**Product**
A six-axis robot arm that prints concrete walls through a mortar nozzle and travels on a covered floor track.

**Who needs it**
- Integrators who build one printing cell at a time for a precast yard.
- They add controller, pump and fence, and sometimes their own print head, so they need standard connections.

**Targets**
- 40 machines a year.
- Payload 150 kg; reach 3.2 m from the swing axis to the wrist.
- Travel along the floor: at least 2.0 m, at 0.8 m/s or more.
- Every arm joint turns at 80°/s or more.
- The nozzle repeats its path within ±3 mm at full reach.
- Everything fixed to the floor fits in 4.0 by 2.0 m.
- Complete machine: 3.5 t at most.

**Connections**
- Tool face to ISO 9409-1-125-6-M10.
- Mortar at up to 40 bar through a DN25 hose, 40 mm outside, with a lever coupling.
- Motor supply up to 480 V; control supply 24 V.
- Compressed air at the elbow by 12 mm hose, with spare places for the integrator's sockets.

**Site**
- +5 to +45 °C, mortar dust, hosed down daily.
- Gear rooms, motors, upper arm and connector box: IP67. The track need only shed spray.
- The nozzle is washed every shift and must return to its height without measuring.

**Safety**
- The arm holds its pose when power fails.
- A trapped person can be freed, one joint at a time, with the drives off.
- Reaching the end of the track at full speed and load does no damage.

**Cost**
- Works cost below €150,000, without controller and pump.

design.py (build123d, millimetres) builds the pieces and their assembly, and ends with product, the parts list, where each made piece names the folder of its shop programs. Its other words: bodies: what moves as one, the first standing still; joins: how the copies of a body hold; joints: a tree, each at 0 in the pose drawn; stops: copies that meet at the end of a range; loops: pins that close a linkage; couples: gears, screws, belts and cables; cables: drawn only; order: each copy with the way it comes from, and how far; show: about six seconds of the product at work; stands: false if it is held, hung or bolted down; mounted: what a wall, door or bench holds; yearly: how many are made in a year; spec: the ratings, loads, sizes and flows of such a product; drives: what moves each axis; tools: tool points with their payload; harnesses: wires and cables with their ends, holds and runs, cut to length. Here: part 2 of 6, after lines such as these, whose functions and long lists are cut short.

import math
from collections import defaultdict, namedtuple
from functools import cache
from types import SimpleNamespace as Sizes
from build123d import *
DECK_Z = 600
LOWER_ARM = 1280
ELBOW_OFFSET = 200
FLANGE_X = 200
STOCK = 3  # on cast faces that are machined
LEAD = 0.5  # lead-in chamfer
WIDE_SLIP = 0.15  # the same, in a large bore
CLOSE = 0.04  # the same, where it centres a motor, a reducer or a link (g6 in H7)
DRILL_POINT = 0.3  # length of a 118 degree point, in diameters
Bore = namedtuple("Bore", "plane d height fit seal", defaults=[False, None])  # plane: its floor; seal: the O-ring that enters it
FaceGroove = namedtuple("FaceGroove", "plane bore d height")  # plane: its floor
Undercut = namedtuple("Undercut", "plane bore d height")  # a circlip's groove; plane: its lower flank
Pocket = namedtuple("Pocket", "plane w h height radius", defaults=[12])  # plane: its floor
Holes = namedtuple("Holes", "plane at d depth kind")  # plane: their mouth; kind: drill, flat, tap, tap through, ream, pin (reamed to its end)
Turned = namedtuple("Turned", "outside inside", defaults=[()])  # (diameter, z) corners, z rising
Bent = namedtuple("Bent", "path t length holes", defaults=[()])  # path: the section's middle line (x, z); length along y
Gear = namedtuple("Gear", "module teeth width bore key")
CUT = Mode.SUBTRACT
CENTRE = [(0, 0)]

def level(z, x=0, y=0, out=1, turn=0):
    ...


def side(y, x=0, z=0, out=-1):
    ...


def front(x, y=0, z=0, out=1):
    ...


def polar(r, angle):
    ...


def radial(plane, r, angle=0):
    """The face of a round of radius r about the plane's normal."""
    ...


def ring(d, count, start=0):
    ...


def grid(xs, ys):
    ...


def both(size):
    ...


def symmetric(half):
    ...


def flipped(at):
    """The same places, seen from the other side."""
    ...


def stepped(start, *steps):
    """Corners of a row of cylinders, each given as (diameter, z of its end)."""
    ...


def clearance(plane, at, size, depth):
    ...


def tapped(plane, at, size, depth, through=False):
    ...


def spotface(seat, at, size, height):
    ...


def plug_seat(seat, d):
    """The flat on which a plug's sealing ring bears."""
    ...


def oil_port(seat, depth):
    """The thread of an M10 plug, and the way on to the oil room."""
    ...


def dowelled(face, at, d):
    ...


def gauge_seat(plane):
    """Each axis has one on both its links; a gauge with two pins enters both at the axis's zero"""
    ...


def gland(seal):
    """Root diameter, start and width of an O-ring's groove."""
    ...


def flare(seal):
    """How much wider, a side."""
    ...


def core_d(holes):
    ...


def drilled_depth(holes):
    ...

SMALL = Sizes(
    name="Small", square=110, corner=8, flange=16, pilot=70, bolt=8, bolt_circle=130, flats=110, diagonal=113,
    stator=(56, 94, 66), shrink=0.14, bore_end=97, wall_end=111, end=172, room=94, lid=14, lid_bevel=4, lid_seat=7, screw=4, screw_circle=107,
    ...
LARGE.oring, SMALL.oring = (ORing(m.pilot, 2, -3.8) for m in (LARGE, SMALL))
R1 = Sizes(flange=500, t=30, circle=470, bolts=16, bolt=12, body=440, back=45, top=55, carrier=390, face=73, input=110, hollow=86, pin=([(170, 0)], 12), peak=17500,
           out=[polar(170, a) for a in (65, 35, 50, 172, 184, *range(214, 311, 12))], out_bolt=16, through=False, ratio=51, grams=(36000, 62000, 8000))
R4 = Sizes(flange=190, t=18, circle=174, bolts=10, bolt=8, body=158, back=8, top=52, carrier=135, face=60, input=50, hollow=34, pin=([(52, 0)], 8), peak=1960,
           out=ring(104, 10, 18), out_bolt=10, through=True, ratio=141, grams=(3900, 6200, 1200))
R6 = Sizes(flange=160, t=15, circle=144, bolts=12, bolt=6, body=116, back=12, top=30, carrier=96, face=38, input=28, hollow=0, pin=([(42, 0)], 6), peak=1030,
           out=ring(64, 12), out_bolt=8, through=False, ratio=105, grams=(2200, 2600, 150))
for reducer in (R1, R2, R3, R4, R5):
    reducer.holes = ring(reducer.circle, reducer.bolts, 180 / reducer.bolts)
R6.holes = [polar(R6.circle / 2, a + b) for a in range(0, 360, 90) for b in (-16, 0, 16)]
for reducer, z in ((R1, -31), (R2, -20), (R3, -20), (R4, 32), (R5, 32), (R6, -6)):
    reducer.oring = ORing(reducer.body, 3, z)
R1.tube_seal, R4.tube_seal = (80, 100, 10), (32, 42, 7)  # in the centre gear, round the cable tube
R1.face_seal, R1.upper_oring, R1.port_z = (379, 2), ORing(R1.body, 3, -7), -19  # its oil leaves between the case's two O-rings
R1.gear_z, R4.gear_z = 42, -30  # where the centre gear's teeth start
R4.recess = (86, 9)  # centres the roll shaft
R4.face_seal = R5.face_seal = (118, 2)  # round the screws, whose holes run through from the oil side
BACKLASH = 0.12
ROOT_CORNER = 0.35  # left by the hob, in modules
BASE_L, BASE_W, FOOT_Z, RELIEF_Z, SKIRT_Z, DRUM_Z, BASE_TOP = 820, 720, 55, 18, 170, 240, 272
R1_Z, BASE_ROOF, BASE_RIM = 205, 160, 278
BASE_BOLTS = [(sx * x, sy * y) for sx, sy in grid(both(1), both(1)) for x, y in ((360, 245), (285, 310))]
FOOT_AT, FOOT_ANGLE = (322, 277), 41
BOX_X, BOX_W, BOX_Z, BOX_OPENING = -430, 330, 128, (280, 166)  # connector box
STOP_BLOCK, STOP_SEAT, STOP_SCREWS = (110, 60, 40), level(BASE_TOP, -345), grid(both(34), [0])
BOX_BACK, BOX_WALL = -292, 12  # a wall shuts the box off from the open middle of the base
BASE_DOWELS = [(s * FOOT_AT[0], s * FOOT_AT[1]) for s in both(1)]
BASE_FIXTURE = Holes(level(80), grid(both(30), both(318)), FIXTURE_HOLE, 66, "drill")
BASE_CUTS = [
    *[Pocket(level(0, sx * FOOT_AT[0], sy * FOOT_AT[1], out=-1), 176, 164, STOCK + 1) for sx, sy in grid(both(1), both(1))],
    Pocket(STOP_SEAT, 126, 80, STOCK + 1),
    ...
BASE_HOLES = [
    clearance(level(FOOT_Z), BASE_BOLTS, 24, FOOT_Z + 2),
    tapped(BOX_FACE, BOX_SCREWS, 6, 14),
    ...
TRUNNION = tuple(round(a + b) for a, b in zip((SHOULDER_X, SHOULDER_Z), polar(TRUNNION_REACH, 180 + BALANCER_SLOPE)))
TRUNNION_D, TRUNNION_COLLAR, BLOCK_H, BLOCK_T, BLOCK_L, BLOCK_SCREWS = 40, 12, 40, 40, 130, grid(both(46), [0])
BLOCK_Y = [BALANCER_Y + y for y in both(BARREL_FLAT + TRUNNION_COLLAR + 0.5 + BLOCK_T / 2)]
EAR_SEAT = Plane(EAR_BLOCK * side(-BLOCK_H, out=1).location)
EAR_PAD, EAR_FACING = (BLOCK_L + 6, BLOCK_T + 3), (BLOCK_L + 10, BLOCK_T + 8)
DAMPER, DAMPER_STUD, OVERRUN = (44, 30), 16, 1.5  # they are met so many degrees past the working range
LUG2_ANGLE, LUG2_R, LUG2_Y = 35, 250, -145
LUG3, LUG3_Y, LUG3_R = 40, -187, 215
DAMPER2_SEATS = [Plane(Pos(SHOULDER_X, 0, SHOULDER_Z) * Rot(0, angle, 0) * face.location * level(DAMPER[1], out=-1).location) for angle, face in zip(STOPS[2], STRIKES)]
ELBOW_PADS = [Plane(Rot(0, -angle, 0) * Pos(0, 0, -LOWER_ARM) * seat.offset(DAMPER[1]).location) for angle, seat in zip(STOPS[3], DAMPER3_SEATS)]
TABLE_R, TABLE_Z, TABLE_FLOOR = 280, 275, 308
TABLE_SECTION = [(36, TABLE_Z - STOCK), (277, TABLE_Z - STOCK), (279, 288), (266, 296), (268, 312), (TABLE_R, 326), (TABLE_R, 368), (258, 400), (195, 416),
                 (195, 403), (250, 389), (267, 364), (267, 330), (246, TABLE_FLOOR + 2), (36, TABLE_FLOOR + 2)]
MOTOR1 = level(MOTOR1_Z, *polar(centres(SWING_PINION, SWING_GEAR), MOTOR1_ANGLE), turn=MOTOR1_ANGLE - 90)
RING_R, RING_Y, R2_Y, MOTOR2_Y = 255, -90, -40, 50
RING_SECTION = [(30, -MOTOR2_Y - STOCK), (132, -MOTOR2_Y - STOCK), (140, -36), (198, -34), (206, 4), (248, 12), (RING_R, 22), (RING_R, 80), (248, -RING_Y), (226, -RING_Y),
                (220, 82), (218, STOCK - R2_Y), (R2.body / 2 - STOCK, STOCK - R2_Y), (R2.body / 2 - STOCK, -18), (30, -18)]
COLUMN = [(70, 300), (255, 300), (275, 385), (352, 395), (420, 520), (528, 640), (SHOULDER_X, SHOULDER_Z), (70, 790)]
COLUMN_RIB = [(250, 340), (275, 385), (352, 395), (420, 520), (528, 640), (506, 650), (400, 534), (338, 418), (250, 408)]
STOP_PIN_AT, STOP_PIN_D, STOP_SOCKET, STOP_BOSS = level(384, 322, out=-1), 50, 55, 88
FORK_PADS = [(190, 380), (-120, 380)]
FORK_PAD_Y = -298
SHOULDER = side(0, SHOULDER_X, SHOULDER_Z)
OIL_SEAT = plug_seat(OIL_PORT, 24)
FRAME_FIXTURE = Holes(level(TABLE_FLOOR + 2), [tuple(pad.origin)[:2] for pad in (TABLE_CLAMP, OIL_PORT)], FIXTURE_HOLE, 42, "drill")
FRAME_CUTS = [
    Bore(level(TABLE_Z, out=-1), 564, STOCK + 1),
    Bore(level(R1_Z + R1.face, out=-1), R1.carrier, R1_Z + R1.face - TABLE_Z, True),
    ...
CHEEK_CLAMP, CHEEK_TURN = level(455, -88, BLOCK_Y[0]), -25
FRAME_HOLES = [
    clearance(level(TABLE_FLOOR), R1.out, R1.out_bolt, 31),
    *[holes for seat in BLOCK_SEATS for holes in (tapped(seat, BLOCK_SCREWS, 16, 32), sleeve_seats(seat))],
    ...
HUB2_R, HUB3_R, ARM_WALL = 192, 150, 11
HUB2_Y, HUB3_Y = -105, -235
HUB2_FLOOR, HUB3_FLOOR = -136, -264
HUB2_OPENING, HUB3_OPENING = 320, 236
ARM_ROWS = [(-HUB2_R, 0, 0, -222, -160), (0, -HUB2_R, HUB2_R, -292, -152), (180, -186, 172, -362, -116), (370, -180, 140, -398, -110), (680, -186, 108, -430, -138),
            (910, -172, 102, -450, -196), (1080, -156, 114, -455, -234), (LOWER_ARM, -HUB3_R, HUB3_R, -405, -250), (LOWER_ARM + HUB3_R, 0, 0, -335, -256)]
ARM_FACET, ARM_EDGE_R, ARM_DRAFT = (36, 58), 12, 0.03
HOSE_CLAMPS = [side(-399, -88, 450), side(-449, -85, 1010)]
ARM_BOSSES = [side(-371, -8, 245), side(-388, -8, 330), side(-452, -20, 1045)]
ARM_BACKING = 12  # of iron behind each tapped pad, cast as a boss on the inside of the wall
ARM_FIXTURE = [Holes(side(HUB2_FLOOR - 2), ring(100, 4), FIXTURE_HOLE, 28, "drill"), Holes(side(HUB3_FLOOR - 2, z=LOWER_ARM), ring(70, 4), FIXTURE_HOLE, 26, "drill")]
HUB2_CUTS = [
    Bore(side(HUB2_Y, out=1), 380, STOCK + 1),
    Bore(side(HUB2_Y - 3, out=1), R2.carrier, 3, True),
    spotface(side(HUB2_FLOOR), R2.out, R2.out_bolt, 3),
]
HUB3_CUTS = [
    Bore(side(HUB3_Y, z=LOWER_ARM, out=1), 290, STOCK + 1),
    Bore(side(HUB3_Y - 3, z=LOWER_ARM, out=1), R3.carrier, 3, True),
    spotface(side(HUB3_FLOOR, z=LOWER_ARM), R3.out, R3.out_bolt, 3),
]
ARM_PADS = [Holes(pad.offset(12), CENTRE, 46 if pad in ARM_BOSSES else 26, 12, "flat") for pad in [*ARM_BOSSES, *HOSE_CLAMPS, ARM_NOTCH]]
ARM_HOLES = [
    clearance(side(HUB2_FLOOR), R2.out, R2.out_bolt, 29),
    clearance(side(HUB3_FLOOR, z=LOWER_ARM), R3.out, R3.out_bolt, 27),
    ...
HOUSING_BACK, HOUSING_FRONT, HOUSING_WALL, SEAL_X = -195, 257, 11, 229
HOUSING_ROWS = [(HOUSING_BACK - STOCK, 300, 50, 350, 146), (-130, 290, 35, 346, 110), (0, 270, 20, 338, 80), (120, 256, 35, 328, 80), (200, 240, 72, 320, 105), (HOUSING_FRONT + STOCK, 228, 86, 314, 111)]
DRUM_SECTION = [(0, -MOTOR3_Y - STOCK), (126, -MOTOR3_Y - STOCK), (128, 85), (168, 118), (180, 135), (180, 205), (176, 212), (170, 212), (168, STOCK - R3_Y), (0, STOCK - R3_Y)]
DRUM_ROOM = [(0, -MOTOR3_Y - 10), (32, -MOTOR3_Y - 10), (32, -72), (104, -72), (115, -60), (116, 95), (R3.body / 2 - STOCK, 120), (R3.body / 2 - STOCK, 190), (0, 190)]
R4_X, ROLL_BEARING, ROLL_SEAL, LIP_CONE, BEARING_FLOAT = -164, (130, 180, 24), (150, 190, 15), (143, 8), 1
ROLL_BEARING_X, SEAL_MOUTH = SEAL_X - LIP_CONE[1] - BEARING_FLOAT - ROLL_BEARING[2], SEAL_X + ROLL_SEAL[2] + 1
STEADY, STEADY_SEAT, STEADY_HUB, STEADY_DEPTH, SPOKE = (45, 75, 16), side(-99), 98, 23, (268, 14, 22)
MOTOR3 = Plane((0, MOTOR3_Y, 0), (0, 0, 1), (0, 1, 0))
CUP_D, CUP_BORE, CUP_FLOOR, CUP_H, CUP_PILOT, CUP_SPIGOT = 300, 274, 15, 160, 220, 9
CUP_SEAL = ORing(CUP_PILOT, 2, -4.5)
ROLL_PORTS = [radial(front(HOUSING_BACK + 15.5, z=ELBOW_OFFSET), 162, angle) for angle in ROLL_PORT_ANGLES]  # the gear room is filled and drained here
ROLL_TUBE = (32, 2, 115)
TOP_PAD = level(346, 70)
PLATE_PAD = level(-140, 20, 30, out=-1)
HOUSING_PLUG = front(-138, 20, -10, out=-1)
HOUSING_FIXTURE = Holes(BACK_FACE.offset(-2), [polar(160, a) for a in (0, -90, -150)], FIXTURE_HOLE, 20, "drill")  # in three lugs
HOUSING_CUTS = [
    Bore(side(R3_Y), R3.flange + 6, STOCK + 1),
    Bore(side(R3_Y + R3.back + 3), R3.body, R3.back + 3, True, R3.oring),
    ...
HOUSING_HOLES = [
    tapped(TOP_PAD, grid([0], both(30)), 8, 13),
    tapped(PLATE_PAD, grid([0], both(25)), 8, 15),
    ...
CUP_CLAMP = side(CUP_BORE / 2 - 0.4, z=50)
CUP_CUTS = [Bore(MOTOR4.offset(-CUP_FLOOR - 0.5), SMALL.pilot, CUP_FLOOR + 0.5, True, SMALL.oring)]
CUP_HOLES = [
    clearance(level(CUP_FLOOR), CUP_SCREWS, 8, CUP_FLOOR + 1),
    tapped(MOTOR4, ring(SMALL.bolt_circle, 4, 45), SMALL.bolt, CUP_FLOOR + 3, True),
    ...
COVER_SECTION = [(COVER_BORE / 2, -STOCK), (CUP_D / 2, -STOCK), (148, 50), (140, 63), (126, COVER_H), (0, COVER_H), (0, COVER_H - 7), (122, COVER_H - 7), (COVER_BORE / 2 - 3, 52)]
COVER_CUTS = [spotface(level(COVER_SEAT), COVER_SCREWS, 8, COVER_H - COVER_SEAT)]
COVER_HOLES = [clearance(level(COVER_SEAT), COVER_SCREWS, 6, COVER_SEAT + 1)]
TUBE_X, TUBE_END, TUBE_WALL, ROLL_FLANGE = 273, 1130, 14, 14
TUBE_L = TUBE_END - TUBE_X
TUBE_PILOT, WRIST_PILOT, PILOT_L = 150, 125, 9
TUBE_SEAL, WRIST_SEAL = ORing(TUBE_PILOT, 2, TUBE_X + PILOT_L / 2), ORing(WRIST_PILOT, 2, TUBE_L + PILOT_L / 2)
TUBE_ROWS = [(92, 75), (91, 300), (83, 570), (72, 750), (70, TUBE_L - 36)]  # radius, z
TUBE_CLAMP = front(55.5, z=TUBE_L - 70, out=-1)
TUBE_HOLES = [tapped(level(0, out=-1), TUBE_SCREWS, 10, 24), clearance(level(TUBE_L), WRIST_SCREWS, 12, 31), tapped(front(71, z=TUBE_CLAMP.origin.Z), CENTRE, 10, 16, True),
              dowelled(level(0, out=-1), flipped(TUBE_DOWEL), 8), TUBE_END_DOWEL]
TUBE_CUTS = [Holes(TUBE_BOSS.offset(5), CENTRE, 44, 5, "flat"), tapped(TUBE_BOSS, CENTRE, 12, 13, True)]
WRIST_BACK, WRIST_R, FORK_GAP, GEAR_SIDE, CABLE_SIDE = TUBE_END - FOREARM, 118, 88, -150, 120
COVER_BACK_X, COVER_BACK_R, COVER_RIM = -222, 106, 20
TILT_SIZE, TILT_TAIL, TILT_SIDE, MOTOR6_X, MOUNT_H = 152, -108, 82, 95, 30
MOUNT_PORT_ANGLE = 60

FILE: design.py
MOUNT_PORTS = [radial(level(14), R6.flange / 2 - 1, MOUNT_PORT_ANGLE + angle) for angle in (0, 180)]  # axis 6 is filled and drained here; axis 4 turns one to the oil's level
MOUNT_CUTS = [plug_seat(port, 20) for port in MOUNT_PORTS]
MOUNT_HOLES = [clearance(level(MOUNT_H), R6.holes, R6.bolt, MOUNT_H + 1), tapped(level(0, out=-1), ring(SMALL.bolt_circle, 4, 45), SMALL.bolt, 12), gauge_seat(radial(level(MOUNT_H - 8), R6.flange / 2, 45)),
               *[holes for port in MOUNT_PORTS for holes in oil_port(port, 45)]]
# Tool face: ISO 9409-1-125-6-M10.
FLANGE_D, FLANGE_T, TOOL_PILOT, TOOL_SCREWS, TOOL_DOWEL = 160, 42, 80, ring(125, 6), [polar(62.5, 90)]
FLANGE_SEAT = FLANGE_X - MOTOR6_X - MOUNT_H - R6.face
TOOL_FLANGE = Turned([(FLANGE_D, 0), (FLANGE_D, FLANGE_T - 10), (FLANGE_D - 14, FLANGE_T)], stepped(0, (TOOL_PILOT, 8), (30, FLANGE_SEAT), (R6.carrier, FLANGE_T)))
FLANGE_CUTS = [spotface(level(FLANGE_SEAT - 13, out=-1), R6.out, 8, FLANGE_SEAT - 21), tapped(level(0, out=-1), TOOL_SCREWS, 10, 18), Holes(level(0, out=-1), TOOL_DOWEL, 10, 12, "ream")]
FLANGE_HOLES = [clearance(level(FLANGE_SEAT - 13, out=-1), R6.out, 8, 14)]
FLANGE_PINS = [dowelled(level(FLANGE_SEAT), *R6.pin), gauge_seat(radial(level(26), FLANGE_D / 2, 45))]

# ---------------------------------------------------------------- print head, below the tool face
NOZZLE_X, HEAD_PLATE_T, SLEEVE_W, SLEEVE_H, WEB_T = 240, 12, 75, 86, 6
PIPE_D, PIPE_BORE, PIPE_TOP, PIPE_END, PIPE_THREAD = 40, 24, 165, -405, (33.25, 2.309, 20)  # G1
FIN_END, TIP_TOP, TIP_END, OUTLET, HOSE_D = -355, -370, -455, 22, 40
PIPE_RELIEF = (29.8, 5)
COUPLING_H, FERRULE = 82, (37, HOSE_D + 2, 52)
HEAD_PLATE_HOLES = [Holes(level(HEAD_PLATE_T), flipped(TOOL_DOWEL), 10.1, HEAD_PLATE_T + 1, "ream")]
HEAD_SLEEVE = Turned(stepped(-SLEEVE_H, (SLEEVE_W, 0)), stepped(-SLEEVE_H, (PIPE_D + 0.2, 0)))
TIP_THREAD, TIP_RELIEF = (30, 2, 24), (27.2, 4.15)  # M30x2; the clip keeps the acetal from spreading on it
SLEEVE_SCREWS = tapped(front(SLEEVE_W / 2), [(0, -28)], 8, 20, True)
PIPE_DIMPLE = Holes(front(PIPE_D / 2, z=-HEAD_PLATE_T), SLEEVE_SCREWS.at, 8.2, 3, "drill")  # the sleeve's screw enters it, so the pipe returns to its height after washing
TIP_BORE = TIP_THREAD[0] - TIP_THREAD[1]
NOZZLE_PIPE = Turned(stepped(PIPE_END, (TIP_BORE - WIDE_SLIP, TIP_TOP - TIP_THREAD[2]), (TIP_THREAD[0], TIP_TOP), (PIPE_D, PIPE_TOP - PIPE_THREAD[2]), (PIPE_THREAD[0], PIPE_TOP)))
NOZZLE_TIP = Turned([(OUTLET + 5, TIP_END), (38, PIPE_END - 5), (38, TIP_TOP)], [(OUTLET, TIP_END), (OUTLET, PIPE_END - 10), (PIPE_BORE, PIPE_END), (TIP_BORE, PIPE_END), (TIP_BORE, TIP_TOP)])
TIP_TAPPED = TIP_THREAD[2] + 2 * TIP_THREAD[1]

# ---------------------------------------------------------------- connector plate and boards
PANEL, BOARD_T, STANDOFF = (326, 214, 4), 1.6, 10
POWER_SOCKET = Sizes(at=(-112, 0), base=(43, 140), hood=(43, 120), window=(35, 108), screws=grid(both(16), both(65)), mouth=28, gland=122)  # heavy-duty connector, size 24B
SIGNAL_SOCKET = Sizes(at=(-60, -45), d=24, flange=38, screws=grid(both(14), both(14)), mouth=26)
SOCKET_BACK, AIR_PORT = 14, (-56, 24)
BRAKE_BOARD = Sizes(at=(48, -52), size=(160, 52), holes=grid((-75, 0, 75), both(21)), pegs=[])
CELL_HOLDER, HOLDER_PEG = (14, 32), 2.64
MEASURING_BOARD = Sizes(at=(48, 30), size=(160, 96), holes=grid(both(75), both(43)), pegs=[(CELL_HOLDER[0] + x, CELL_HOLDER[1] + y) for x, y in ((2.75, 6), (49.25, -6))])
BUTTONS, LAMP = [(x, 12) for x in (-60, -38, -16, 16, 38, 60)], (0, 12)
PANEL_HOLES = [
    *[tapped(level(PANEL[2], *socket.at), socket.screws, 4, PANEL[2], True) for socket in (POWER_SOCKET, SIGNAL_SOCKET)],
    *[Holes(level(PANEL[2], *board.at), board.holes, 4.2, PANEL[2] + 1, "drill") for board in (BRAKE_BOARD, MEASURING_BOARD)],
]

# ---------------------------------------------------------------- brackets at the elbow
ELBOW_BRACKET = Bent([(-195, -95), (-195, 2.5), (135, 2.5)], 5, 110, [clearance(level(5, y=45), grid(both(30), [0]), 8, 6)])
ELBOW_CLAMPS = [level(5, x, y) for x, y in ((-45, 83), (75, 83), (-140, 16))]
HOSE_SKEW = 30
ELBOW_BRACKET_HOLES = [tapped(pad, CENTRE, 10, 5, True) for pad in ELBOW_CLAMPS]
SOCKET_FACE, AIR_OUTLET = front(62.5), (185, -98)
SOCKET_PLATE = Bent([(-20, -2.5), (60, -2.5), (60, -170)], 5, 230, [
    clearance(level(0, y=45), grid([0], both(25)), 8, 6),
    Holes(SOCKET_FACE, [(60, -98), (115, -98), (110, -145), (155, -145), (200, -145)], 22, 6, "drill"),
    Holes(SOCKET_FACE, [AIR_OUTLET], 16.5, 6, "drill"),
])
SOCKET_WINDOWS = [Pocket(front(57, y, -45), 28, 28, 6, 2) for y in (65, 115)]
CLAMP_STUD, AIR_D = 12, 12
# Each ring's bore and stand-off; a second ring takes the air line.
CLAMPS = {"Hose clamp": [(HOSE_D, 45)], "Chain clamp": [(38, 45)], "Roll clamp": [(12, CUP_CLAMP.origin.Y)], "Tube clamp": [(12, TUBE_CLAMP.origin.X)],
          "Base clamp": [(24, 56)], "Table clamp": [(24, 115), (AIR_D, 139)], "Hub clamp": [(18, 150), (AIR_D, 171)], "Harness clamp": [(18, 32), (AIR_D, 53)]}

# ---------------------------------------------------------------- track
TRACK_START, TRACK_END, BULKHEAD_T, SHEET = -600, 2720, 20, 2
TRACK_MID, HALF_TRACK = (TRACK_START + TRACK_END) / 2, (TRACK_END - TRACK_START) / 2
BED_L = TRACK_END - TRACK_START - 2 * BULKHEAD_T
SLEEPER_Y = [TRACK_MID + y for y in (-1425, -475, 475, 1425)]
SLEEPER_X, SLEEPER_W, SLEEPER_T = (-1170, 520), 240, 15
CROSS, BEAM, BEAM_X = (200, 150, 12), (220, 120, 16), 300  # box sections, EN 10210: width, height, wall. Each rail stands beside its beam's inner wall
BED_W = 2 * BEAM_X + BEAM[0]
BEAM_Z = SLEEPER_T + CROSS[1]
# One strip is welded under each rail and behind the rack. The bed is too long for the mill, so ground master bars are aligned over the welded strips,
# and steel-filled epoxy is injected between: it takes up the bed's bow, and copies seat and shoulder in one length
STRIP, RACK_STRIP = Sizes(w=70, bar=25, length=3240), Sizes(w=50, bar=16, length=2520)
EPOXY_T, SEAT_SHOULDER = 5, 5
RAIL_X, RAIL_Z, SCREW_PITCH = 235, BEAM_Z + BEAM[1] + STRIP.bar + EPOXY_T, 120
RAIL, RUNNER, RUNNER_SCREWS = (53, 44, STRIP.length), (140, 166, 70), grid(both(58), both(47.5))  # size 55 profile rail
TRACK_PINION, PINION_SHRINK = Gear(4, 25, 32, 40, (12, 8, 28)), 0.05  # the shrink fit alone holds 950 Nm
RACK_Z, RACK_SIZE, RACK_TEETH, DRIVE_Y = 190, 39, 200, -150  # its teeth point down
RACK_PITCH = math.pi * TRACK_PINION.module
RACK_X, RACK_START = -BED_W / 2 - RACK_STRIP.bar - EPOXY_T, DRIVE_Y - 16 * RACK_PITCH
RACK_MID, RACK_SCREW_Z, RACK_STRIP_Z = RACK_START + RACK_TEETH * RACK_PITCH / 2, RACK_Z + 25, RACK_Z + 21
PINION_Z = RACK_Z + TRACK_PINION.module - TRACK_PINION.module * TRACK_PINION.teeth / 2


def screw_row(length, x=0):
    return [(x, y) for y in range((SCREW_PITCH - length) // 2, length // 2, SCREW_PITCH)]


RAIL_SCREWS, RACK_SCREWS = screw_row(RAIL[2]), [(RACK_MID + y, RACK_SCREW_Z) for _, y in screw_row(RACK_STRIP.length)]
for strip, shoulder, row, size in ((STRIP, RAIL[0] / 2, 0, 14), (RACK_STRIP, RACK_Z + RACK_SIZE - RACK_STRIP_Z, RACK_SCREW_Z - RACK_STRIP_Z, 8)):
    strip.shoulder, strip.holes = shoulder, tapped(level(strip.bar), screw_row(strip.length, row), size, strip.bar, True)
HOOD_Z, HOOD_X, SHOULDER_LINE = 535, 272, (BED_W / 2 + SHEET / 2, 347)


def slope_x(z):
    return HOOD_X + (HOOD_Z - z) * (SHOULDER_LINE[0] - HOOD_X) / (HOOD_Z - SHOULDER_LINE[1])


COVER_L = HALF_TRACK - 1
HOOD_SCREWS = grid(both(45), [y - TRACK_START for y in SLEEPER_Y[:2]])
HOOD = Bent([(-slope_x(497), 497), (-HOOD_X, HOOD_Z), (HOOD_X, HOOD_Z), (slope_x(497), 497)], SHEET, COVER_L, [clearance(level(HOOD_Z + 1), HOOD_SCREWS, 6, 3)])
SKIRT_L = COVER_L - BULKHEAD_T
SKIRT_SCREW_Z, SKIRT_SCREW_Y = 257, (150, SKIRT_L / 2, SKIRT_L - 150)
SKIRT = Bent([(SHOULDER_LINE[0], 240), SHOULDER_LINE, (slope_x(420), 420)], SHEET, SKIRT_L, [clearance(front(BED_W / 2 + SHEET), grid(SKIRT_SCREW_Y, [SKIRT_SCREW_Z]), 6, 3)])
EAVE_X = RACK_SIZE + 6 - RACK_X
RACK_SKIRT = SKIRT._replace(path=[(EAVE_X, RACK_Z - 7), (EAVE_X, RACK_Z + 42), (SHOULDER_LINE[0], RACK_Z + 56), *SKIRT.path[1:]])  # roofs the rack, and drips off below its teeth
HOOD_POST = Bent([(30, BEAM_Z + 3), (-30, BEAM_Z + 3), (-30, HOOD_Z - 4), (30, HOOD_Z - 4)], 6, 260)
HOOD_POST_HOLES = [tapped(level(HOOD_Z - 1, y=HOOD_POST.length / 2), grid([0], both(45)), 6, HOOD_POST.t, True)]
END_SCREWS = grid(both(90), (60, 200))
BUFFER_X, BUFFER_Z, BUFFER, OVERTRAVEL = 505, 325, (64, 80), 20  # a pair takes 1260 J; the loaded carriage has 1030 J at full speed
BUFFER_STAND, BUFFER_WASHER = 40, (17, 30, 3)
BUFFER_SPACER, BUFFER_THREAD = Turned(stepped(0, (65, BUFFER_STAND))), tapped(level(BUFFER_STAND), CENTRE, 16, BUFFER_STAND, True)
TROUGH_X, TROUGH_Z, TRAY_Z = (-1170, -760), 420, 235
TROUGH_MID = sum(TROUGH_X) / 2
TROUGH_SCREWS = grid((150, COVER_L / 2, COVER_L - 150), [TRAY_Z - 20])
TRAY_SCREWS = grid([TROUGH_MID + x for x in both(150)], [y - TRACK_START for y in SLEEPER_Y[:2]])
CHAIN_SCREWS, TRAY_CLAMPS = grid(both(35), [70]), grid((-155, 0), [-105])  # the first holds the cables in their lane beside the chain
BED_EARTH, DECK_EARTH, EARTH_COLLAR = level(SLEEPER_T, -600, turn=90), level(DECK_Z, -555, -250, turn=150), 6
EARTH_LUG, EARTH_WASHER = 1.5, (8.4, 15, 0.8)
ANCHOR_X = (-520, 475)  # outside the eave on the rack's side, so that drill, anchor rod and key go in from above
LEVELLING_SCREWS = grid(ANCHOR_X, [0])  # the bed is set level on them, then grouted and anchored
SLEEPER_HOLES = [tapped(level(SLEEPER_T), LEVELLING_SCREWS, 20, SLEEPER_T, True), tapped(BED_EARTH, CENTRE, 8, SLEEPER_T, True),
                 tapped(level(SLEEPER_T, TROUGH_MID), grid(both(150), [0]) + CHAIN_SCREWS, 6, SLEEPER_T, True), tapped(level(SLEEPER_T, TROUGH_MID), TRAY_CLAMPS, 10, SLEEPER_T, True)]
TRAY_X = (TROUGH_X[0] + SHEET, TROUGH_X[1] - SHEET)
TRAY = Bent([(TRAY_X[0], TRAY_Z), (TRAY_X[0], SLEEPER_T + 1), (TRAY_X[1], SLEEPER_T + 1), (TRAY_X[1], TRAY_Z)], SHEET, COVER_L,
            [clearance(level(SLEEPER_T + SHEET), TRAY_SCREWS, 6, 3), *[Holes(front(x + 1), TROUGH_SCREWS, 3.8, 3, "drill") for x in TRAY_X],
             *[clearance(level(SLEEPER_T + SHEET, TROUGH_MID, y - TRACK_START, turn=180), TRAY_CLAMPS[:1], 10, 3) for y in SLEEPER_Y[:2]],  # for the far tray, which is turned round
             *[clearance(level(SLEEPER_T + SHEET, TROUGH_MID, SLEEPER_Y[1] - TRACK_START), at, size, 3) for at, size in ((TRAY_CLAMPS, 10), (CHAIN_SCREWS, 6))]])
TROUGH_LID = Bent([(TROUGH_X[0], TRAY_Z - 40), (TROUGH_X[0], TROUGH_Z - 30), (TROUGH_X[0] + 45, TROUGH_Z), (TROUGH_X[1] - 45, TROUGH_Z), (TROUGH_X[1], TROUGH_Z - 30), (TROUGH_X[1], 325)],
                  SHEET, COVER_L, [Holes(front(TROUGH_X[0] + 1), TROUGH_SCREWS, 5.5, 3, "drill")])
LID_RIB = [(TRAY_X[0] + 1 + x, z) for x, z in ((0, SLEEPER_T + 8), (6, SLEEPER_T + SHEET), (26, SLEEPER_T + SHEET), (26, 250), (122, 390), (122, TROUGH_Z - 1.3), (45, TROUGH_Z - 1.3), (0, TROUGH_Z - 32))]
RIB_Y = (250, COVER_L - 250)

# ---------------------------------------------------------------- carriage
DECK_L, DECK_W, DECK_T, DECK_CORNER = 1190, 780, 50, 2
DECK_STOCK = 5  # on each face; the top is machined after welding and stress relief
BAR_W, BAR_T = 240, 40
BAR_Z = DECK_Z - DECK_T - BAR_T
# Shoes, brackets and the pads of the deck's bars are faced after welding, so that all four runner blocks lie in one plane.
BRACKET_T, BRACKET_Y, SHOE, SHOE_T, FACING = 50, 360, (170, 130), 23, 2
SHOE_Z, BRACKET_TOP = RAIL_Z + RUNNER[2], BAR_Z + FACING
BRACKET_SCREWS = {"Screw M16x100": (424, 438), "Screw M16x65": (573, 470)}  # x, and z under the head
BRACKET_OUTLINE = [(358, BRACKET_TOP + FACING), (592, BRACKET_TOP + FACING), (592, 468), (552, 468), (545, 290), (446, 280), (442, 436), (364, 436), (314, SHOE_Z + SHOE_T - FACING), (208, SHOE_Z + SHOE_T - FACING)]
BRACKET_CUTS = [*(Pocket(level(z, 496, y, out=out), 76, h, 14, 16) for z, out in ((BRACKET_T - 14, 1), (14, -1)) for y, h in ((445, 44), (385, 52))),
                Pocket(side(SHOE_Z + SHOE_T, 260, BRACKET_T / 2), 140, BRACKET_T + 24, FACING + 0.5),
                *(spotface(side(z, x, BRACKET_T / 2), CENTRE, 16, FACING + 1) for x, z in BRACKET_SCREWS.values())]
BRACKET_FACE = Pocket(side(BRACKET_TOP, 475, BRACKET_T / 2, out=1), 280, BRACKET_T + 24, FACING + 1)
SHOE_FACE = Pocket(level(0, out=-1), *(size + 24 for size in SHOE), FACING + 1)
DRIVE_PLATE_X, DRIVE_PLATE_T, PINION_GAP, GEARBOX, GEARBOX_FLANGE, GEARBOX_SCREWS = -EAVE_X - 6, 25, 15, 140, (200, 170, 15), grid(both(85), both(70))
GEARBOX_PILOT, MESH_SETTING = 110, 4
GEARBOX_L = 118  # the output shaft runs through to the back face, where the anvil bears while the pinion goes on
STUB_END, END_WASHER = 0.5 - DRIVE_PLATE_T - PINION_GAP - TRACK_PINION.width, (13.5, 44, 4)
DRIVE_PLATE_HOLES = [tapped(level(DRIVE_PLATE_T), GEARBOX_SCREWS, 12, DRIVE_PLATE_T, True)]
TOW, TOW_Y, TOW_TOP, TOW_Z, TOW_ARM_L = (60, 60, 3), (-360, 170), 615, 250, 410
LUG_T, LUG_SCREWS = 12, grid((55, 90), [575])
TOW_X = -DECK_L / 2 - LUG_T - TOW[0] / 2
OUTRIGGER_Z = 565
POST_L = TOW_TOP - TOW_Z - TOW[1]
POST_HOLES = [Holes(level(TOW[1] / 2), grid([0], (POST_L / 2 - 43, POST_L / 2 - 83)), 9, TOW[2] + 1, "drill")]
TOW_BAR, TOW_BAR_Z = (40, TOW_Y[1] - TOW_Y[0] + 90), 345
HOSE_TRAY, HOSE_TRAY_AT = (370, TOW_Y[1] - TOW_Y[0] + TOW[0], WEB_T), level(OUTRIGGER_Z + TOW[1] / 2 + WEB_T, -905, sum(TOW_Y) / 2)
# The mortar hose slides through a ring at the tray's edge: axes 1 and 2 draw up to 0.6 m of it from its loop on the floor
HOSE_GUIDE_AT, HOSE_GUIDE = level(0, -160, -192, turn=-97), Sizes(bore=60, bar=12, stand=52)
PIPE_BLOCK_AT, PIPE_BLOCK, PIPE_BLOCK_SCREWS = level(0, 150, -265), (60, 30, 35), grid(both(20), [0])
HOSE_TRAY_HOLES = [tapped(HOSE_GUIDE_AT, CENTRE, 10, WEB_T, True), tapped(PIPE_BLOCK_AT, PIPE_BLOCK_SCREWS, 6, WEB_T, True)]
# A stringer in the cover carries its free length, and a tie under the tray takes that to both arms; 1000 N on the tip stress them to 90 MPa
STRINGER, TRAY_COVER_X, TOW_TIE_L = (120, 40, 4), -35, TOW_Y[1] - TOW_Y[0] - TOW[0]
TRAY_COVER = Bent([(TRAY_COVER_X + x, z) for x, z in symmetric([(-145, 0), (-145, 22), (-115, STRINGER[1] + SHEET / 2)])], SHEET, 1600)
COVER_END, COVER_END_T = symmetric([(147, 0), (147, 24), (116, 44)]), 12
COVER_END_SLOTS = [Pocket(level(COVER_END_T - 4, y=z), 220, 9, 4, 4.4) for z in (13, 31)]
TOW_PLATE, TOW_REACH = (130, 270, 8), 130
TOW_PLATE_HOLES = [tapped(Plane.XY, CENTRE, 10, TOW_PLATE[2], True), tapped(Plane.XY, CHAIN_SCREWS, 6, TOW_PLATE[2], True)]
CHAIN_ENDS = [level(SLEEPER_T + SHEET, TROUGH_MID, SLEEPER_Y[1]), level(TOW_Z + TOW[1] + TOW_PLATE[2], TROUGH_MID, TOW_Y[0] + TOW_REACH)]
CHAIN = Sizes(w=130, h=90, band=15, bar=(24, 10), pitch=91, start=40, bend=380)
DRIVE_SOCKETS = {"M23 6": side(57, -260, 70, out=1), "M12 8": side(57, -210, 70, out=1)}  # power and brake; encoder
DECK_CLAMP = front(-DECK_L / 2, POWER_SOCKET.at[0], 575, out=-1)
DECK_DOWELS = dowelled(level(DECK_Z), BASE_DOWELS, 16)
DECK_HOLES = [tapped(level(DECK_Z), BASE_BOLTS, 24, DECK_T, True), DECK_DOWELS, tapped(DECK_CLAMP, CENTRE, 10, 16), tapped(DECK_EARTH, CENTRE, 8, 14),
              *[tapped(Plane((-DECK_L / 2, y, 0), (0, -1, 0), (-1, 0, 0)), [(-u, v) for u, v in LUG_SCREWS], 12, 26) for y in TOW_Y]]
BAR_PADS = [Pocket(level(FACING, (DECK_L - BAR_W) / 2, s * (BRACKET_Y + 10), out=-1), BAR_W + 30, 80, FACING) for s in both(1)]
# From a nipple at each bracket's foot a line runs up through three clips, and in under the hood to the runner block.
GREASE_D, GREASE_STAND, GREASE_STUD, GREASE_OUTLET = 6, 8, 8, 12
GREASE_INLET, LEG_CLIP, BAR_CLIPS = (458, 300), (451, 390), [(425, 526), (380, 526)]
BAR_HOLES = [tapped(level(FACING, out=-1), grid([x for x, _ in BRACKET_SCREWS.values()], both(BRACKET_Y)), 16, 27),
             *(tapped(side(s * DECK_W / 2, x, z - BAR_Z, out=s), CENTRE, 6, GREASE_STUD + 1) for x, z in BAR_CLIPS for s in both(1))]
BRACKET_HOLES = [clearance(side(BRACKET_TOP, x, BRACKET_T / 2, out=1), CENTRE, 16, BRACKET_TOP - z + 1) for x, z in BRACKET_SCREWS.values()]
BRACKET_HOLES += [tapped(level(z, *at, out=out), CENTRE, 6, GREASE_STUD + 1) for at in (GREASE_INLET, LEG_CLIP) for z, out in ((0, -1), (BRACKET_T, 1))]
SHOE_HOLES = [clearance(level(SHOE_T), RUNNER_SCREWS, 14, SHOE_T + 1)]
BEAM_SIDE = front(BEAM[0] / 2, z=-BEAM_Z - BEAM[1] / 2)
BEAM_HOLES = [tapped(BEAM_SIDE, [(s * (BED_L / 2 - y), SKIRT_SCREW_Z) for y in SKIRT_SCREW_Y for s in both(1)], 6, BEAM[2], True)]
BUFFER_SCREWS = grid(both(BUFFER_X), [BUFFER_Z])
BULKHEAD_HOLES = [tapped(level(BULKHEAD_T), END_SCREWS, 6, BULKHEAD_T, True), clearance(level(BULKHEAD_T), BUFFER_SCREWS, 16, BULKHEAD_T + 1)]
# The encoder's zero is set with a gauge block between bracket and bulkhead.
TRAVEL = [TRACK_MID + y for y in both(BED_L / 2 - BUFFER_STAND - BUFFER[1] - OVERTRAVEL - BRACKET_Y - BRACKET_T / 2)]


# ================================================================ features
def disc(plane, d, depth, mode=Mode.ADD, at=CENTRE):
    with BuildSketch(plane) as sketch:
        with Locations(*at):
            Circle(d / 2)
    extrude(sketch.sketch, depth, dir=plane.z_dir, mode=mode)


def block(plane, w, h, depth, radius=0, taper=0, mode=Mode.ADD):
    with BuildSketch(plane) as sketch:
        RectangleRounded(w, h, radius) if radius else Rectangle(w, h)
    extrude(sketch.sketch, depth, dir=plane.z_dir, taper=taper, mode=mode)


def prism(plane, corners, depth, radius=0, mode=Mode.ADD):
    with BuildSketch(plane) as sketch:
        Polygon(*corners, align=None)
        if radius:
            fillet(sketch.vertices(), radius)
    extrude(sketch.sketch, depth, dir=plane.z_dir, mode=mode)


def hexagon(plane, flats, depth, mode=Mode.ADD):
    prism(plane, ring(flats / math.cos(math.pi / 6), 6), depth, mode=mode)


def spun(corners, plane=Plane.XY, radius=0, mode=Mode.ADD, beyond=1):
    """A section of (r, z) corners, revolved about the plane's normal; those beyond an r are rounded."""
    with BuildSketch(Plane(plane.origin, plane.x_dir, -plane.y_dir)) as sketch:
        Polygon(*corners, align=None)
        if radius:
            fillet([v for v in sketch.vertices() if v.X > beyond], radius)
    revolve(sketch.sketch, Axis(plane.origin, plane.z_dir), mode=mode)


def lofted(sections, ruled=False, mode=Mode.ADD):
    """A body through rounded rectangles, each (plane, width, height, corner radius)."""
    faces = []
    for plane, w, h, radius in sections:
        with BuildSketch(plane) as sketch:
            RectangleRounded(w, h, radius)
        faces.append(sketch.sketch.face())
    loft(faces, ruled=ruled, mode=mode)


def chamfered(corners, sign):
    """(r, z) along a turned outside (sign 1) or bore (sign -1), with a lead-in on each square edge."""
    line = [(d / 2, z) for d, z in corners]
    line = [(line[0][0] - sign * 9, line[0][1]), *line, (line[-1][0] - sign * 9, line[-1][1])]
    points = []
    for (r0, z0), (r, z), (r1, z1) in zip(line, line[1:], line[2:]):
        if z0 == z and r1 == r and sign * (r - r0) > 2 * LEAD:
            points += [(r - sign * LEAD, z), (r, z + LEAD)]
        elif r0 == r and z1 == z and sign * (r - r1) > 2 * LEAD:
            points += [(r, z - LEAD), (r - sign * LEAD, z)]
        else:
            points.append((r, z))
    return points


def turned(profile):
    outside = chamfered(profile.outside, 1)
    inside = chamfered(profile.inside, -1) if profile.inside else [(0, outside[0][1]), (0, outside[-1][1])]
    spun(outside + inside[::-1])


def groove(root_d, z, width):
    spun([(root_d / 2, z), (root_d / 2 + 6, z), (root_d / 2 + 6, z + width), (root_d / 2, z + width)], mode=CUT)


def cutter(cut):
    """The room that one bore, pocket or hole takes, about its own plane."""
    with BuildPart() as room:
        if isinstance(cut, Pocket):
            block(Plane.XY, cut.w, cut.h, cut.height, cut.radius)
        elif isinstance(cut, Bore):
            r, top, (wide, deep) = cut.d / 2, cut.height, (flare(cut.seal), cut.seal.cord) if cut.seal else (LEAD, LEAD)
            spun([(0, 0), (r, 0), *([(r, top - deep), (r + wide, top)] if cut.fit else [(r, top)]), (0, top)])
        elif isinstance(cut, FaceGroove):
            add(sleeve(cut.bore, cut.d, cut.height))
        elif isinstance(cut, Undercut):
            disc(Plane.XY, cut.d, cut.height)
        else:
            r, end = cut.d / 2, -drilled_depth(cut)
            core = r if cut.kind == "tap through" else core_d(cut) / 2
            point = 0 if cut.kind in ("flat", "tap through") else 2 * core * DRILL_POINT
            spun(list(dict.fromkeys([(0, 0), (r, 0), (r, -cut.depth), (core, -cut.depth), (core, end), (0, end - point)])))
    return room.part.solid()


def machine(cuts):
    rooms = [room.moved(cut.plane.location * Pos(x, y)) for cut in cuts for room in [cutter(cut)] for x, y in getattr(cut, "at", CENTRE)]
    if rooms:
        add(rooms, mode=CUT)


def teeth(gear, z=0):
    """Involute teeth of 20 degrees, the first on +x."""
    pitch_r = gear.module * gear.teeth / 2
    base_r, root_r, tip_r = pitch_r * math.cos(math.radians(20)), pitch_r - 1.25 * gear.module, pitch_r + gear.module

    def half(r):
        pressure = math.acos(min(base_r / r, 1))
        thickness = (math.pi * gear.module / 2 - BACKLASH) / (2 * pitch_r)
        return math.degrees(thickness + math.tan(math.radians(20)) - math.radians(20) - math.tan(pressure) + pressure)

    foot_r = root_r + ROOT_CORNER * gear.module
    start_r, flare = max(base_r, foot_r), math.degrees(foot_r / root_r - 1)
    root_half = half(foot_r) + flare
    flank = (start_r, (start_r + tip_r) / 2, tip_r)
    with BuildSketch(level(z)) as sketch:
        with BuildLine():
            for k in range(gear.teeth):
                middle, following = 360 * k / gear.teeth, 360 * (k + 1) / gear.teeth
                for s in both(1):
                    ThreePointArc(*(polar(r, middle + s * half(r)) for r in flank))
                    ThreePointArc(*(polar(root_r + u * (foot_r - root_r), middle + s * (half(foot_r) + v * flare)) for u, v in ((0, 1), (0.3, 0.42 if start_r > foot_r else 0.26), (1, 0))))
                    if start_r > foot_r:
                        Line(*(polar(r, middle + s * half(r)) for r in (foot_r, start_r)))
                Line(polar(tip_r, middle - half(tip_r)), polar(tip_r, middle + half(tip_r)))
                Line(polar(root_r, middle + root_half), polar(root_r, following - root_half))
        make_face()
    extrude(sketch.sketch, gear.width, dir=(0, 0, 1))


def key_top(bore, key):
    """From the axis to the floor of a hub's keyway (DIN 6885)."""
    return bore / 2 + key[1] * 0.4 + 0.3


def keyway(bore, key, depth):
    block(level(0, key_top(bore, key) / 2), key_top(bore, key), key[0], depth, mode=CUT)


def bend_radius(t):
    return 1.5 * t


def folded(sheet, cuts=()):
    with BuildPart() as part:
        with BuildSketch(side(0)):
            with BuildLine():
                FilletPolyline(*sheet.path, radius=bend_radius(sheet.t) + sheet.t / 2)
            trace(line_width=sheet.t)
        extrude(amount=sheet.length, dir=(0, 1, 0))
        machine([holes._replace(kind="flat") for holes in sheet.holes] + list(cuts))
    return part.part


def turned_part(profile, cuts=(), grooves=()):
    with BuildPart() as part:
        turned(profile)
        for size in grooves:
            groove(*size)
        machine(cuts)
    return part.part


def box_corner(wall):
    """Outside radius: thick walls are hot-finished, thin ones cold-formed."""
    return (1.5 if wall > 10 else 2) * wall


def box_section(size, length, cuts=()):
    """Hollow section along y, centred on the origin."""
    w, h, wall = size
    with BuildPart() as part:
        block(side(length / 2), w, h, length, box_corner(wall))
        block(side(length / 2), w - 2 * wall, h - 2 * wall, length, box_corner(wall) - wall, mode=CUT)
        machine(cuts)
    return part.part


def sleeve(bore, outside, length):
    with BuildPart() as part:
        disc(Plane.XY, outside, length)
        disc(Plane.XY, bore, length, CUT)
    return part.part

# ================================================================ the arm's castings
def bolt_pocket(sx, sy):
    """The floor between two ribs, at one corner of the base."""
    angle = math.degrees(math.atan2(sy * math.sin(math.radians(FOOT_ANGLE)), sx * math.cos(math.radians(FOOT_ANGLE))))
    return level(FOOT_Z + STOCK, *polar(480, angle), turn=angle)


def base_body():
    """The outside of the base, drawn up and down from the underside of its skirt."""
    with BuildPart() as base:
        lofted([(level(RELIEF_Z), BASE_L, BASE_W, 70), (level(FOOT_Z + STOCK + 2), BASE_L - 4, BASE_W - 4, 70), (level(SKIRT_Z), 690, 680, 290)], ruled=True)
        spun([(0, SKIRT_Z - 5), (314, SKIRT_Z - 5), (310, DRUM_Z - 8), (302, DRUM_Z), (280, DRUM_Z + 2), (BASE_RIM, BASE_TOP + STOCK), (0, BASE_TOP + STOCK)])
        for sx, sy in grid(both(1), both(1)):
            block(bolt_pocket(sx, sy), 240, 186, 130, 30, -6, CUT)
            block(level(RELIEF_Z, sx * FOOT_AT[0], sy * FOOT_AT[1], out=-1), 160, 150, RELIEF_Z + STOCK, 62, 5)  # foot
        for s in both(1):
            block(level(80, 0, s * 385), 110, 200, 165, 14, -1.4, CUT)  # recess for the oil plug
        for angle in (a + b for a in (0, 180) for b in (-64, -52, -36, -24, 24, 36, 52, 64) if a == 0 or abs(b) > 40):
            spun([(0, 0), (20, 0), (23, 75), (0, 75)], level(SKIRT_Z + 2, *polar(316, angle), turn=angle), mode=CUT)  # flutes
        prism(front(BOX_X - STOCK), symmetric([(BOX_W / 2 + 5, RELIEF_Z), (BOX_W / 2, 2 * BOX_Z - RELIEF_Z)]), 150 + STOCK)
        block(STOP_SEAT.offset(-42), STOP_BLOCK[0] + 8, STOP_BLOCK[1] + 6, 42 + STOCK, 6, 1.5)
    return base.part


def base_room():
    with BuildPart() as room:
        lofted([(level(RELIEF_Z - 1), BASE_L - 44, BASE_W - 44, 50), (level(FOOT_Z), BASE_L - 46, BASE_W - 46, 50), (level(SKIRT_Z - 18), 660, 642, 260)], ruled=True)
        for sx, sy in grid(both(1), both(1)):
            block(bolt_pocket(sx, sy).offset(-FOOT_Z - STOCK), 268, 214, 170, 44, -6, CUT)
        spun([(0, -20), (290, -20), (290, 140), (280, BASE_ROOF), (R1.body / 2 - STOCK, BASE_ROOF), (R1.body / 2 - STOCK, R1_Z + STOCK), (R1.flange / 2, R1_Z + STOCK), (R1.flange / 2, BASE_TOP + 20), (0, BASE_TOP + 20)])
        for s in both(1):
            block(level(62, 0, s * 371), 146, 200, 130, 26, mode=CUT)
        block(front(BOX_X, z=BOX_Z), BOX_W + 80, BOX_OPENING[1] + 2 * BOX_WALL, BOX_BACK + BOX_WALL - BOX_X, mode=CUT)
        block(front(BOX_BACK, z=BOX_Z, out=-1), *BOX_OPENING, BOX_BACK - BOX_X + 20, 16)
    return room.part


@cache
def base_casting():
    with BuildPart() as base:
        add(base_body())
        add(base_room(), mode=CUT)
    return base.part


def make_base():
    with BuildPart() as base:
        add(base_casting())
        machine([BASE_FIXTURE, *BASE_CUTS, *BASE_HOLES])
    return base.part


@cache
def frame_casting():
    x, z, step = TRUNNION[0], TRUNNION[1] - BLOCK_H + STOCK, CHEEK_CLAMP.origin.Z
    with BuildPart() as frame:
        spun(TABLE_SECTION, radius=4, beyond=TABLE_R - 0.5)
        disc(level(283), 26, 16, CUT, ring(2 * TABLE_R + 4, 18, 10))  # notches round the rim
        disc(level(TABLE_Z - STOCK), 220, STOCK + 10, CUT)
        block(MOTOR1.offset(STOCK), 204, 204, 120, 14, mode=CUT)
        block(MOTOR1.offset(-10), 192, 192, 10 + STOCK, 14)
        prism(side(12), COLUMN, 28, 10)
        prism(side(40), COLUMN_RIB, 122, 6)
        block(level(300, 82, -20), 26, 124, 470, 8)  # rear rib
        prism(front(222), [(0, 300), (80, 300), (80, 385), (125, 385), (125, 410), (30, 600), (0, 600)], 20, 6)  # gusset
        prism(side(-10), [(160, 455), (345, 415), (375, 490), (330, 540), (160, 545)], 82, 34)  # boss for the lock screw
        prism(side(20), [(245, 455), (335, 436), (355, 488), (322, 523), (245, 526)], 96, 10, CUT)
        prism(side(20), [(172, 472), (220, 462), (220, 530), (172, 530)], 68, 14, CUT)
        disc(STOP_PIN_AT, STOP_BOSS, -STOP_SOCKET - 25)
        prism(level(352), [(225, -160), (225, -290), (-160, -290), (-160, -222), (-100, -255), (0, -272), (120, -246)], 56, 4)  # fork-lift rail
        prism(level(350), [(210, -195), (210, -276), (70, -276)], 42, 8, CUT)
        for pad in FORK_PADS:
            block(side(-250, *pad), 68, 68, -250 - FORK_PAD_Y, 8)
        prism(side(BLOCK_Y[0] + 19), [(x - 68, z), (x + 68, z), (x + 74, step), (-62, step), (-30, 396), (-110, 392), (-128, 345), (-156, 345), (x - 68, z - 48)], 38, 6)  # cheeks of the balancer
        prism(side(BLOCK_Y[1] + 19), [(x - 68, z), (x + 68, z), (x + 68, z - 48), (-190, 410), (-200, 305), (-255, 305), (x - 68, 380)], 38, 6)
        disc(SHOULDER.offset(-20), 2 * RING_R - 30, 130, CUT)
        spun(RING_SECTION, SHOULDER, 3, beyond=RING_R - 15)
        horn, shelf = DAMPER2_SEATS
        prism(side(BLOCK_Y[0] + 20), [(-40, 305), (70, 305), (70, 420), *((p.X, p.Z) for p in (horn.from_local_coords((0, v)) for v in both(25))), (-40, 600)], 40)
        block(Plane(shelf.location * level(0, 2, 50, out=-1).location), DAMPER[0] + 4, DAMPER[0] + 100, 58, 6)
    return frame.part


def make_frame():
    with BuildPart() as frame:
        add(frame_casting())
        machine([FRAME_FIXTURE, *FRAME_CUTS, OIL_SEAT, *FRAME_HOLES])
    return frame.part


def arm_row(z):
    """Back, front, outer and inner face of the lower arm at z: smooth through ARM_ROWS, and round about both hubs."""
    k = max(i for i, row in enumerate(ARM_ROWS[:-1]) if row[0] <= z)
    a, b = ARM_ROWS[k], ARM_ROWS[k + 1]
    span, t = b[0] - a[0], (z - a[0]) / (b[0] - a[0])

    def slope(n, i):
        before, after = ARM_ROWS[max(n - 1, 0)], ARM_ROWS[min(n + 1, len(ARM_ROWS) - 1)]
        return 0 if i < 3 and ARM_ROWS[n][0] in (0, LOWER_ARM) else span * (after[i] - before[i]) / (after[0] - before[0])

    row = [(1 + 2 * t) * (1 - t) ** 2 * a[i] + t * (1 - t) ** 2 * slope(k, i) + t * t * (3 - 2 * t) * b[i] + t * t * (t - 1) * slope(k + 1, i) for i in range(1, 5)]
    if not 0 <= z <= LOWER_ARM:
        row[:2] = both(math.sqrt(HUB2_R**2 - z**2 if z < 0 else HUB3_R**2 - (z - LOWER_ARM) ** 2))
    return row


def arm_section(z, inset=0):
    """Eight facets with rounded edges; the outer and inner face are ridged along the parting, for draft."""
    back, ahead, outer, inner = (v + s * inset for v, s in zip(arm_row(z), (1, -1, 1, -1)))
    if inset:
        inner = min(inner, HUB2_FLOOR - 10 + max(z - 200, 0) / 5, HUB3_FLOOR - 10 + max(LOWER_ARM - 160 - z, 0) / 2.5)
    dx, dy = min(ARM_FACET[0] - inset / 2, (ahead - back) / 4), min(ARM_FACET[1] - inset / 2, (inner - outer) / 3.2)
    corners = [(0, outer), (ahead - dx, outer + ARM_DRAFT * ahead), (ahead, outer + dy), (ahead, inner - dy), (ahead - dx, inner - ARM_DRAFT * ahead),
               (0, inner), (back + dx, inner + ARM_DRAFT * back), (back, inner - dy), (back, outer + dy), (back + dx, outer - ARM_DRAFT * back)]
    with BuildSketch(level(z)) as section:
        Polygon(*corners, align=None)
        fillet([v for v in section.vertices() if abs(v.X) > 1], ARM_EDGE_R)
    return section.sketch.face()


@cache
def lower_arm_body():
    stations = [*(-HUB2_R * math.cos(math.radians(a)) for a in range(10, 90, 16)), *range(0, LOWER_ARM + 1, 80), *(LOWER_ARM + HUB3_R * math.sin(math.radians(a)) for a in range(20, 81, 15))]
    with BuildPart() as arm:
        loft([arm_section(z) for z in stations])
        spun([(0, 5), (100, 5), (106, -9), (181, -9), (183, 62), (0, 62)], side(HUB2_Y + STOCK - 9))
        spun([(0, 5), (66, 5), (72, -9), (138, -9), (140, 38), (0, 38)], side(HUB3_Y + STOCK - 9, z=LOWER_ARM))
        tip, rise = polar(LUG2_R + 25, LUG2_ANGLE)  # lugs for the dampers
        lofted([(front(0, LUG2_Y, 100), 59, 200, 2), (front(tip, LUG2_Y, rise + 12), 45, 24, 2)], ruled=True)
        for s in both(1):
            block(front(0, LUG3_Y - 18, LOWER_ARM - LUG3_R, out=s), 90, 54, LUG3, 12, 2)
        block(EAR_SEAT.offset(0.4), *EAR_PAD, -40)  # pad for the balancer's ear
        block(EAR_SEAT.offset(0.4), *EAR_FACING, 10, mode=CUT)
    return arm.part


@cache
def lower_arm_room():
    with BuildPart() as room:
        loft([arm_section(z, ARM_WALL) for z in range(90, LOWER_ARM - 60, 70)])
        for pad in ARM_BOSSES + HOSE_CLAMPS:
            r = 26 if pad in ARM_BOSSES else 15
            spun([(0, -ARM_BACKING), (r, -ARM_BACKING), (r + 8, 6), (0, 6)], pad, mode=CUT)
        spun([(0, 0), (HUB2_OPENING / 2, 0), (HUB2_OPENING / 2, 270), (0, 290)], side(HUB2_FLOOR - 2), 5)
        spun([(0, 0), (HUB3_OPENING / 2, 0), (HUB3_OPENING / 2, 240), (0, 260)], side(HUB3_FLOOR - 2, z=LOWER_ARM), 5)
    return room.part


def make_lower_arm():
    with BuildPart() as arm:
        add(lower_arm_body())
        add(lower_arm_room(), mode=CUT)
        machine([*ARM_FIXTURE, *HUB2_CUTS, *HUB3_CUTS, *ARM_PADS, Pocket(EAR_SEAT, *EAR_FACING, 10, 2), *ARM_HOLES])
    return arm.part


def housing_sections(rows, inset=0):
    return [(front(x, z=(low + high) / 2), w - 2 * inset, high - low - 2 * inset, r - inset) for x, w, low, high, r in rows]


@cache
def housing_casting():
    with BuildPart() as room:
        lofted(housing_sections(HOUSING_ROWS, HOUSING_WALL))
        block(front(R4_X + 2, z=ELBOW_OFFSET), 400, 400, ROLL_BEARING_X - 14 - R4_X, mode=Mode.INTERSECT)
        disc(front(R4_X, z=ELBOW_OFFSET), R4.flange + 26, R4.t + 27, CUT)
        spun([(0, -200), (150, -200), (150, -80), (127, -60), (127, 80), (168, 112), (168, 200), (0, 200)], side(0), mode=CUT)
        spun([(0, HOUSING_BACK - 10), (R4.flange / 2 - 1, HOUSING_BACK - 10), (R4.flange / 2 - 1, R4_X + R4.t - STOCK), (R4.body / 2 - STOCK, R4_X + R4.t - STOCK), (R4.body / 2 - STOCK, R4_X + R4.t + 27),
              (R4.body / 2 + 3, R4_X + R4.t + 27), (R4.body / 2 + 3, -100), (68, -90), (68, 150), (84, 180), (84, HOUSING_FRONT + 10), (0, HOUSING_FRONT + 10)], front(0, z=ELBOW_OFFSET))
    with BuildPart() as housing:
        spun(DRUM_SECTION, side(0), 2)
        prism(side(-70), [(100, -20), (222, 22), (228, 135), (110, 175), (40, 150)], 80, 10)  # stop block, with two raised pads
        prism(side(-60), [(140, 14), (208, 34), (211, 92), (140, 80)], 74, 10, CUT)  # its recess ends at the housing's wall
        lofted(housing_sections(HOUSING_ROWS))
        prism(side(-140), [(150, 8), (220, 26), (222, 75), (150, 60)], 22, 6)
        prism(side(-140), [(120, 105), (224, 95), (226, 132), (112, 170)], 22, 6)
        for pad in ELBOW_PADS:
            block(Plane(pad.location * Pos(33, 0)), 112, 48, 36, 6)
        for port in ROLL_PORTS:
            disc(port.offset(2), 22, -18)
        block(TOP_PAD, 50, 110, -24, 8)
        block(PLATE_PAD, 44, 90, -22, 8)
        disc(HOUSING_PLUG.offset(2), 40, -20)
        disc(HOUSING_FIXTURE.plane, 40, -18, at=[(0.94 * x, 0.94 * y) for x, y in HOUSING_FIXTURE.at])
        add(room.part, mode=CUT)
        spun(DRUM_ROOM, side(0), mode=CUT)
        foot = STEADY_SEAT.offset(-5)
        for angle in both(45):
            block(Plane(foot.location * Rot(0, 0, angle)), *SPOKE)
        disc(foot, STEADY_HUB, STEADY_DEPTH + 5)
        disc(foot, STEADY[1] - 2 * STOCK, STEADY_DEPTH + 5, CUT)
        block(MOTOR3.offset(STOCK), 204, 204, 60, 15, mode=CUT)
    return housing.part


def make_elbow_housing():
    with BuildPart() as housing:
        add(housing_casting())
        machine([HOUSING_FIXTURE, *HOUSING_CUTS, *HOUSING_HOLES])
    return housing.part


def motor_cup_casting():
    with BuildPart() as cup:
        spun([(0, -CUP_SPIGOT - STOCK), (CUP_D / 2 - 3, -CUP_SPIGOT - STOCK), (CUP_D / 2, CUP_H + STOCK), (CUP_BORE / 2 - STOCK, CUP_H + STOCK), (CUP_BORE / 2 - 2 * STOCK, CUP_FLOOR + STOCK), (0, CUP_FLOOR + STOCK)])
    return cup.part


def motor_cup_turned():
    with BuildPart() as cup:
        add(motor_cup_casting())
        disc(level(CUP_H), CUP_D + 10, 10, CUT)
        disc(level(CUP_FLOOR), CUP_BORE, CUP_H, CUT)
        disc(level(0), CUP_D + 10, -20, CUT)
        spigot = (CUP_PILOT - WIDE_SLIP) / 2
        spun([(CUP_PILOT / 2 - 4, 0), (CUP_PILOT / 2 - 4, -CUP_SPIGOT), (spigot - LEAD, -CUP_SPIGOT), (spigot, LEAD - CUP_SPIGOT), (spigot, 0)])
        groove(*gland(CUP_SEAL))
        disc(level(0), ROLL_TUBE[0], CUP_FLOOR, CUT)
    return cup.part


def make_motor_cup():
    with BuildPart() as cup:
        add(motor_cup_turned())
        machine([*CUP_CUTS, *CUP_HOLES])
    return cup.part


def rear_cover_casting():
    with BuildPart() as cover:
        spun(COVER_SECTION)
        fillet([e for e in cover.edges().filter_by(GeomType.CIRCLE) if e.center().Z > 0], 10)
    return cover.part


def make_rear_cover():
    with BuildPart() as cover:
        add(rear_cover_casting())
        disc(level(0), CUP_D + 10, -10, CUT)
        machine([*COVER_CUTS, *COVER_HOLES])
    return cover.part


def tube_body():
    with BuildPart() as tube:
        with BuildSketch(Plane.XZ):
            with BuildLine():
                Spline(*TUBE_ROWS)
                Polyline(TUBE_ROWS[-1], (74, TUBE_L - 30 - STOCK), (98, TUBE_L - 30 - STOCK), (98, TUBE_L + PILOT_L + STOCK), (0, TUBE_L + PILOT_L + STOCK), (0, -STOCK), (102, -STOCK), (102, 55), TUBE_ROWS[0])
            make_face()
        revolve(axis=Axis.Z)
    return tube.part


def tube_room():
    inside = [(r - TUBE_WALL, z) for r, z in TUBE_ROWS]
    with BuildPart() as room:
        with BuildSketch(Plane.XZ):
            with BuildLine():
                Spline(*inside)
                Polyline(inside[-1], (50, TUBE_L - 10), (50, TUBE_L + 20), (0, TUBE_L + 20), (0, -20), (TUBE_PILOT / 2 - STOCK, -20), (TUBE_PILOT / 2 - STOCK, 40), inside[0])
            make_face()
        revolve(axis=Axis.Z)
    return room.part


def make_forearm_tube():
    pilot, end = (WRIST_PILOT - CLOSE) / 2, TUBE_L + PILOT_L
    with BuildPart() as tube:
        add(tube_body())
        add(tube_room(), mode=CUT)
        disc(level(0), 220, -10, CUT)
        machine([Bore(level(PILOT_L + 2, out=-1), TUBE_PILOT, PILOT_L + 2, True, TUBE_SEAL)])
        groove(*gland(WRIST_SEAL))
        spun([(0, end), (pilot - LEAD, end), (pilot, end - LEAD), (pilot, TUBE_L), (110, TUBE_L), (110, TUBE_L + 20), (0, TUBE_L + 20)], mode=CUT)
        spun([(75, TUBE_L - 30), (110, TUBE_L - 30), (110, TUBE_L - 35), (75, TUBE_L - 35)], mode=CUT)  # seat of the screw heads
        machine(TUBE_HOLES + TUBE_CUTS)
    return tube.part


def cheek_outline(plane, inset=0):
    """The outline of the wrist's cheeks and covers: two arcs and their tangents."""
    lean = math.degrees(math.asin((WRIST_R - COVER_BACK_R) / -COVER_BACK_X))
    nose = [polar(WRIST_R - inset, a) for a in (-90 - lean, 0, 90 + lean)]
    tail = [(COVER_BACK_X + u, v) for u, v in (polar(COVER_BACK_R - inset, a) for a in (90 + lean, 180, 270 - lean))]
    with BuildSketch(plane) as outline:
        with BuildLine():
            ThreePointArc(*nose)
            Line(nose[2], tail[0])
            ThreePointArc(*tail)
            Line(tail[2], nose[0])
        make_face()
    return outline.sketch.face()


def wrist_sections(rows, inset=0):
    return [(front(x, (right + left) / 2), left - right - 2 * inset, h - 2 * inset, max(r - inset, 14)) for x, right, left, h, r in rows]
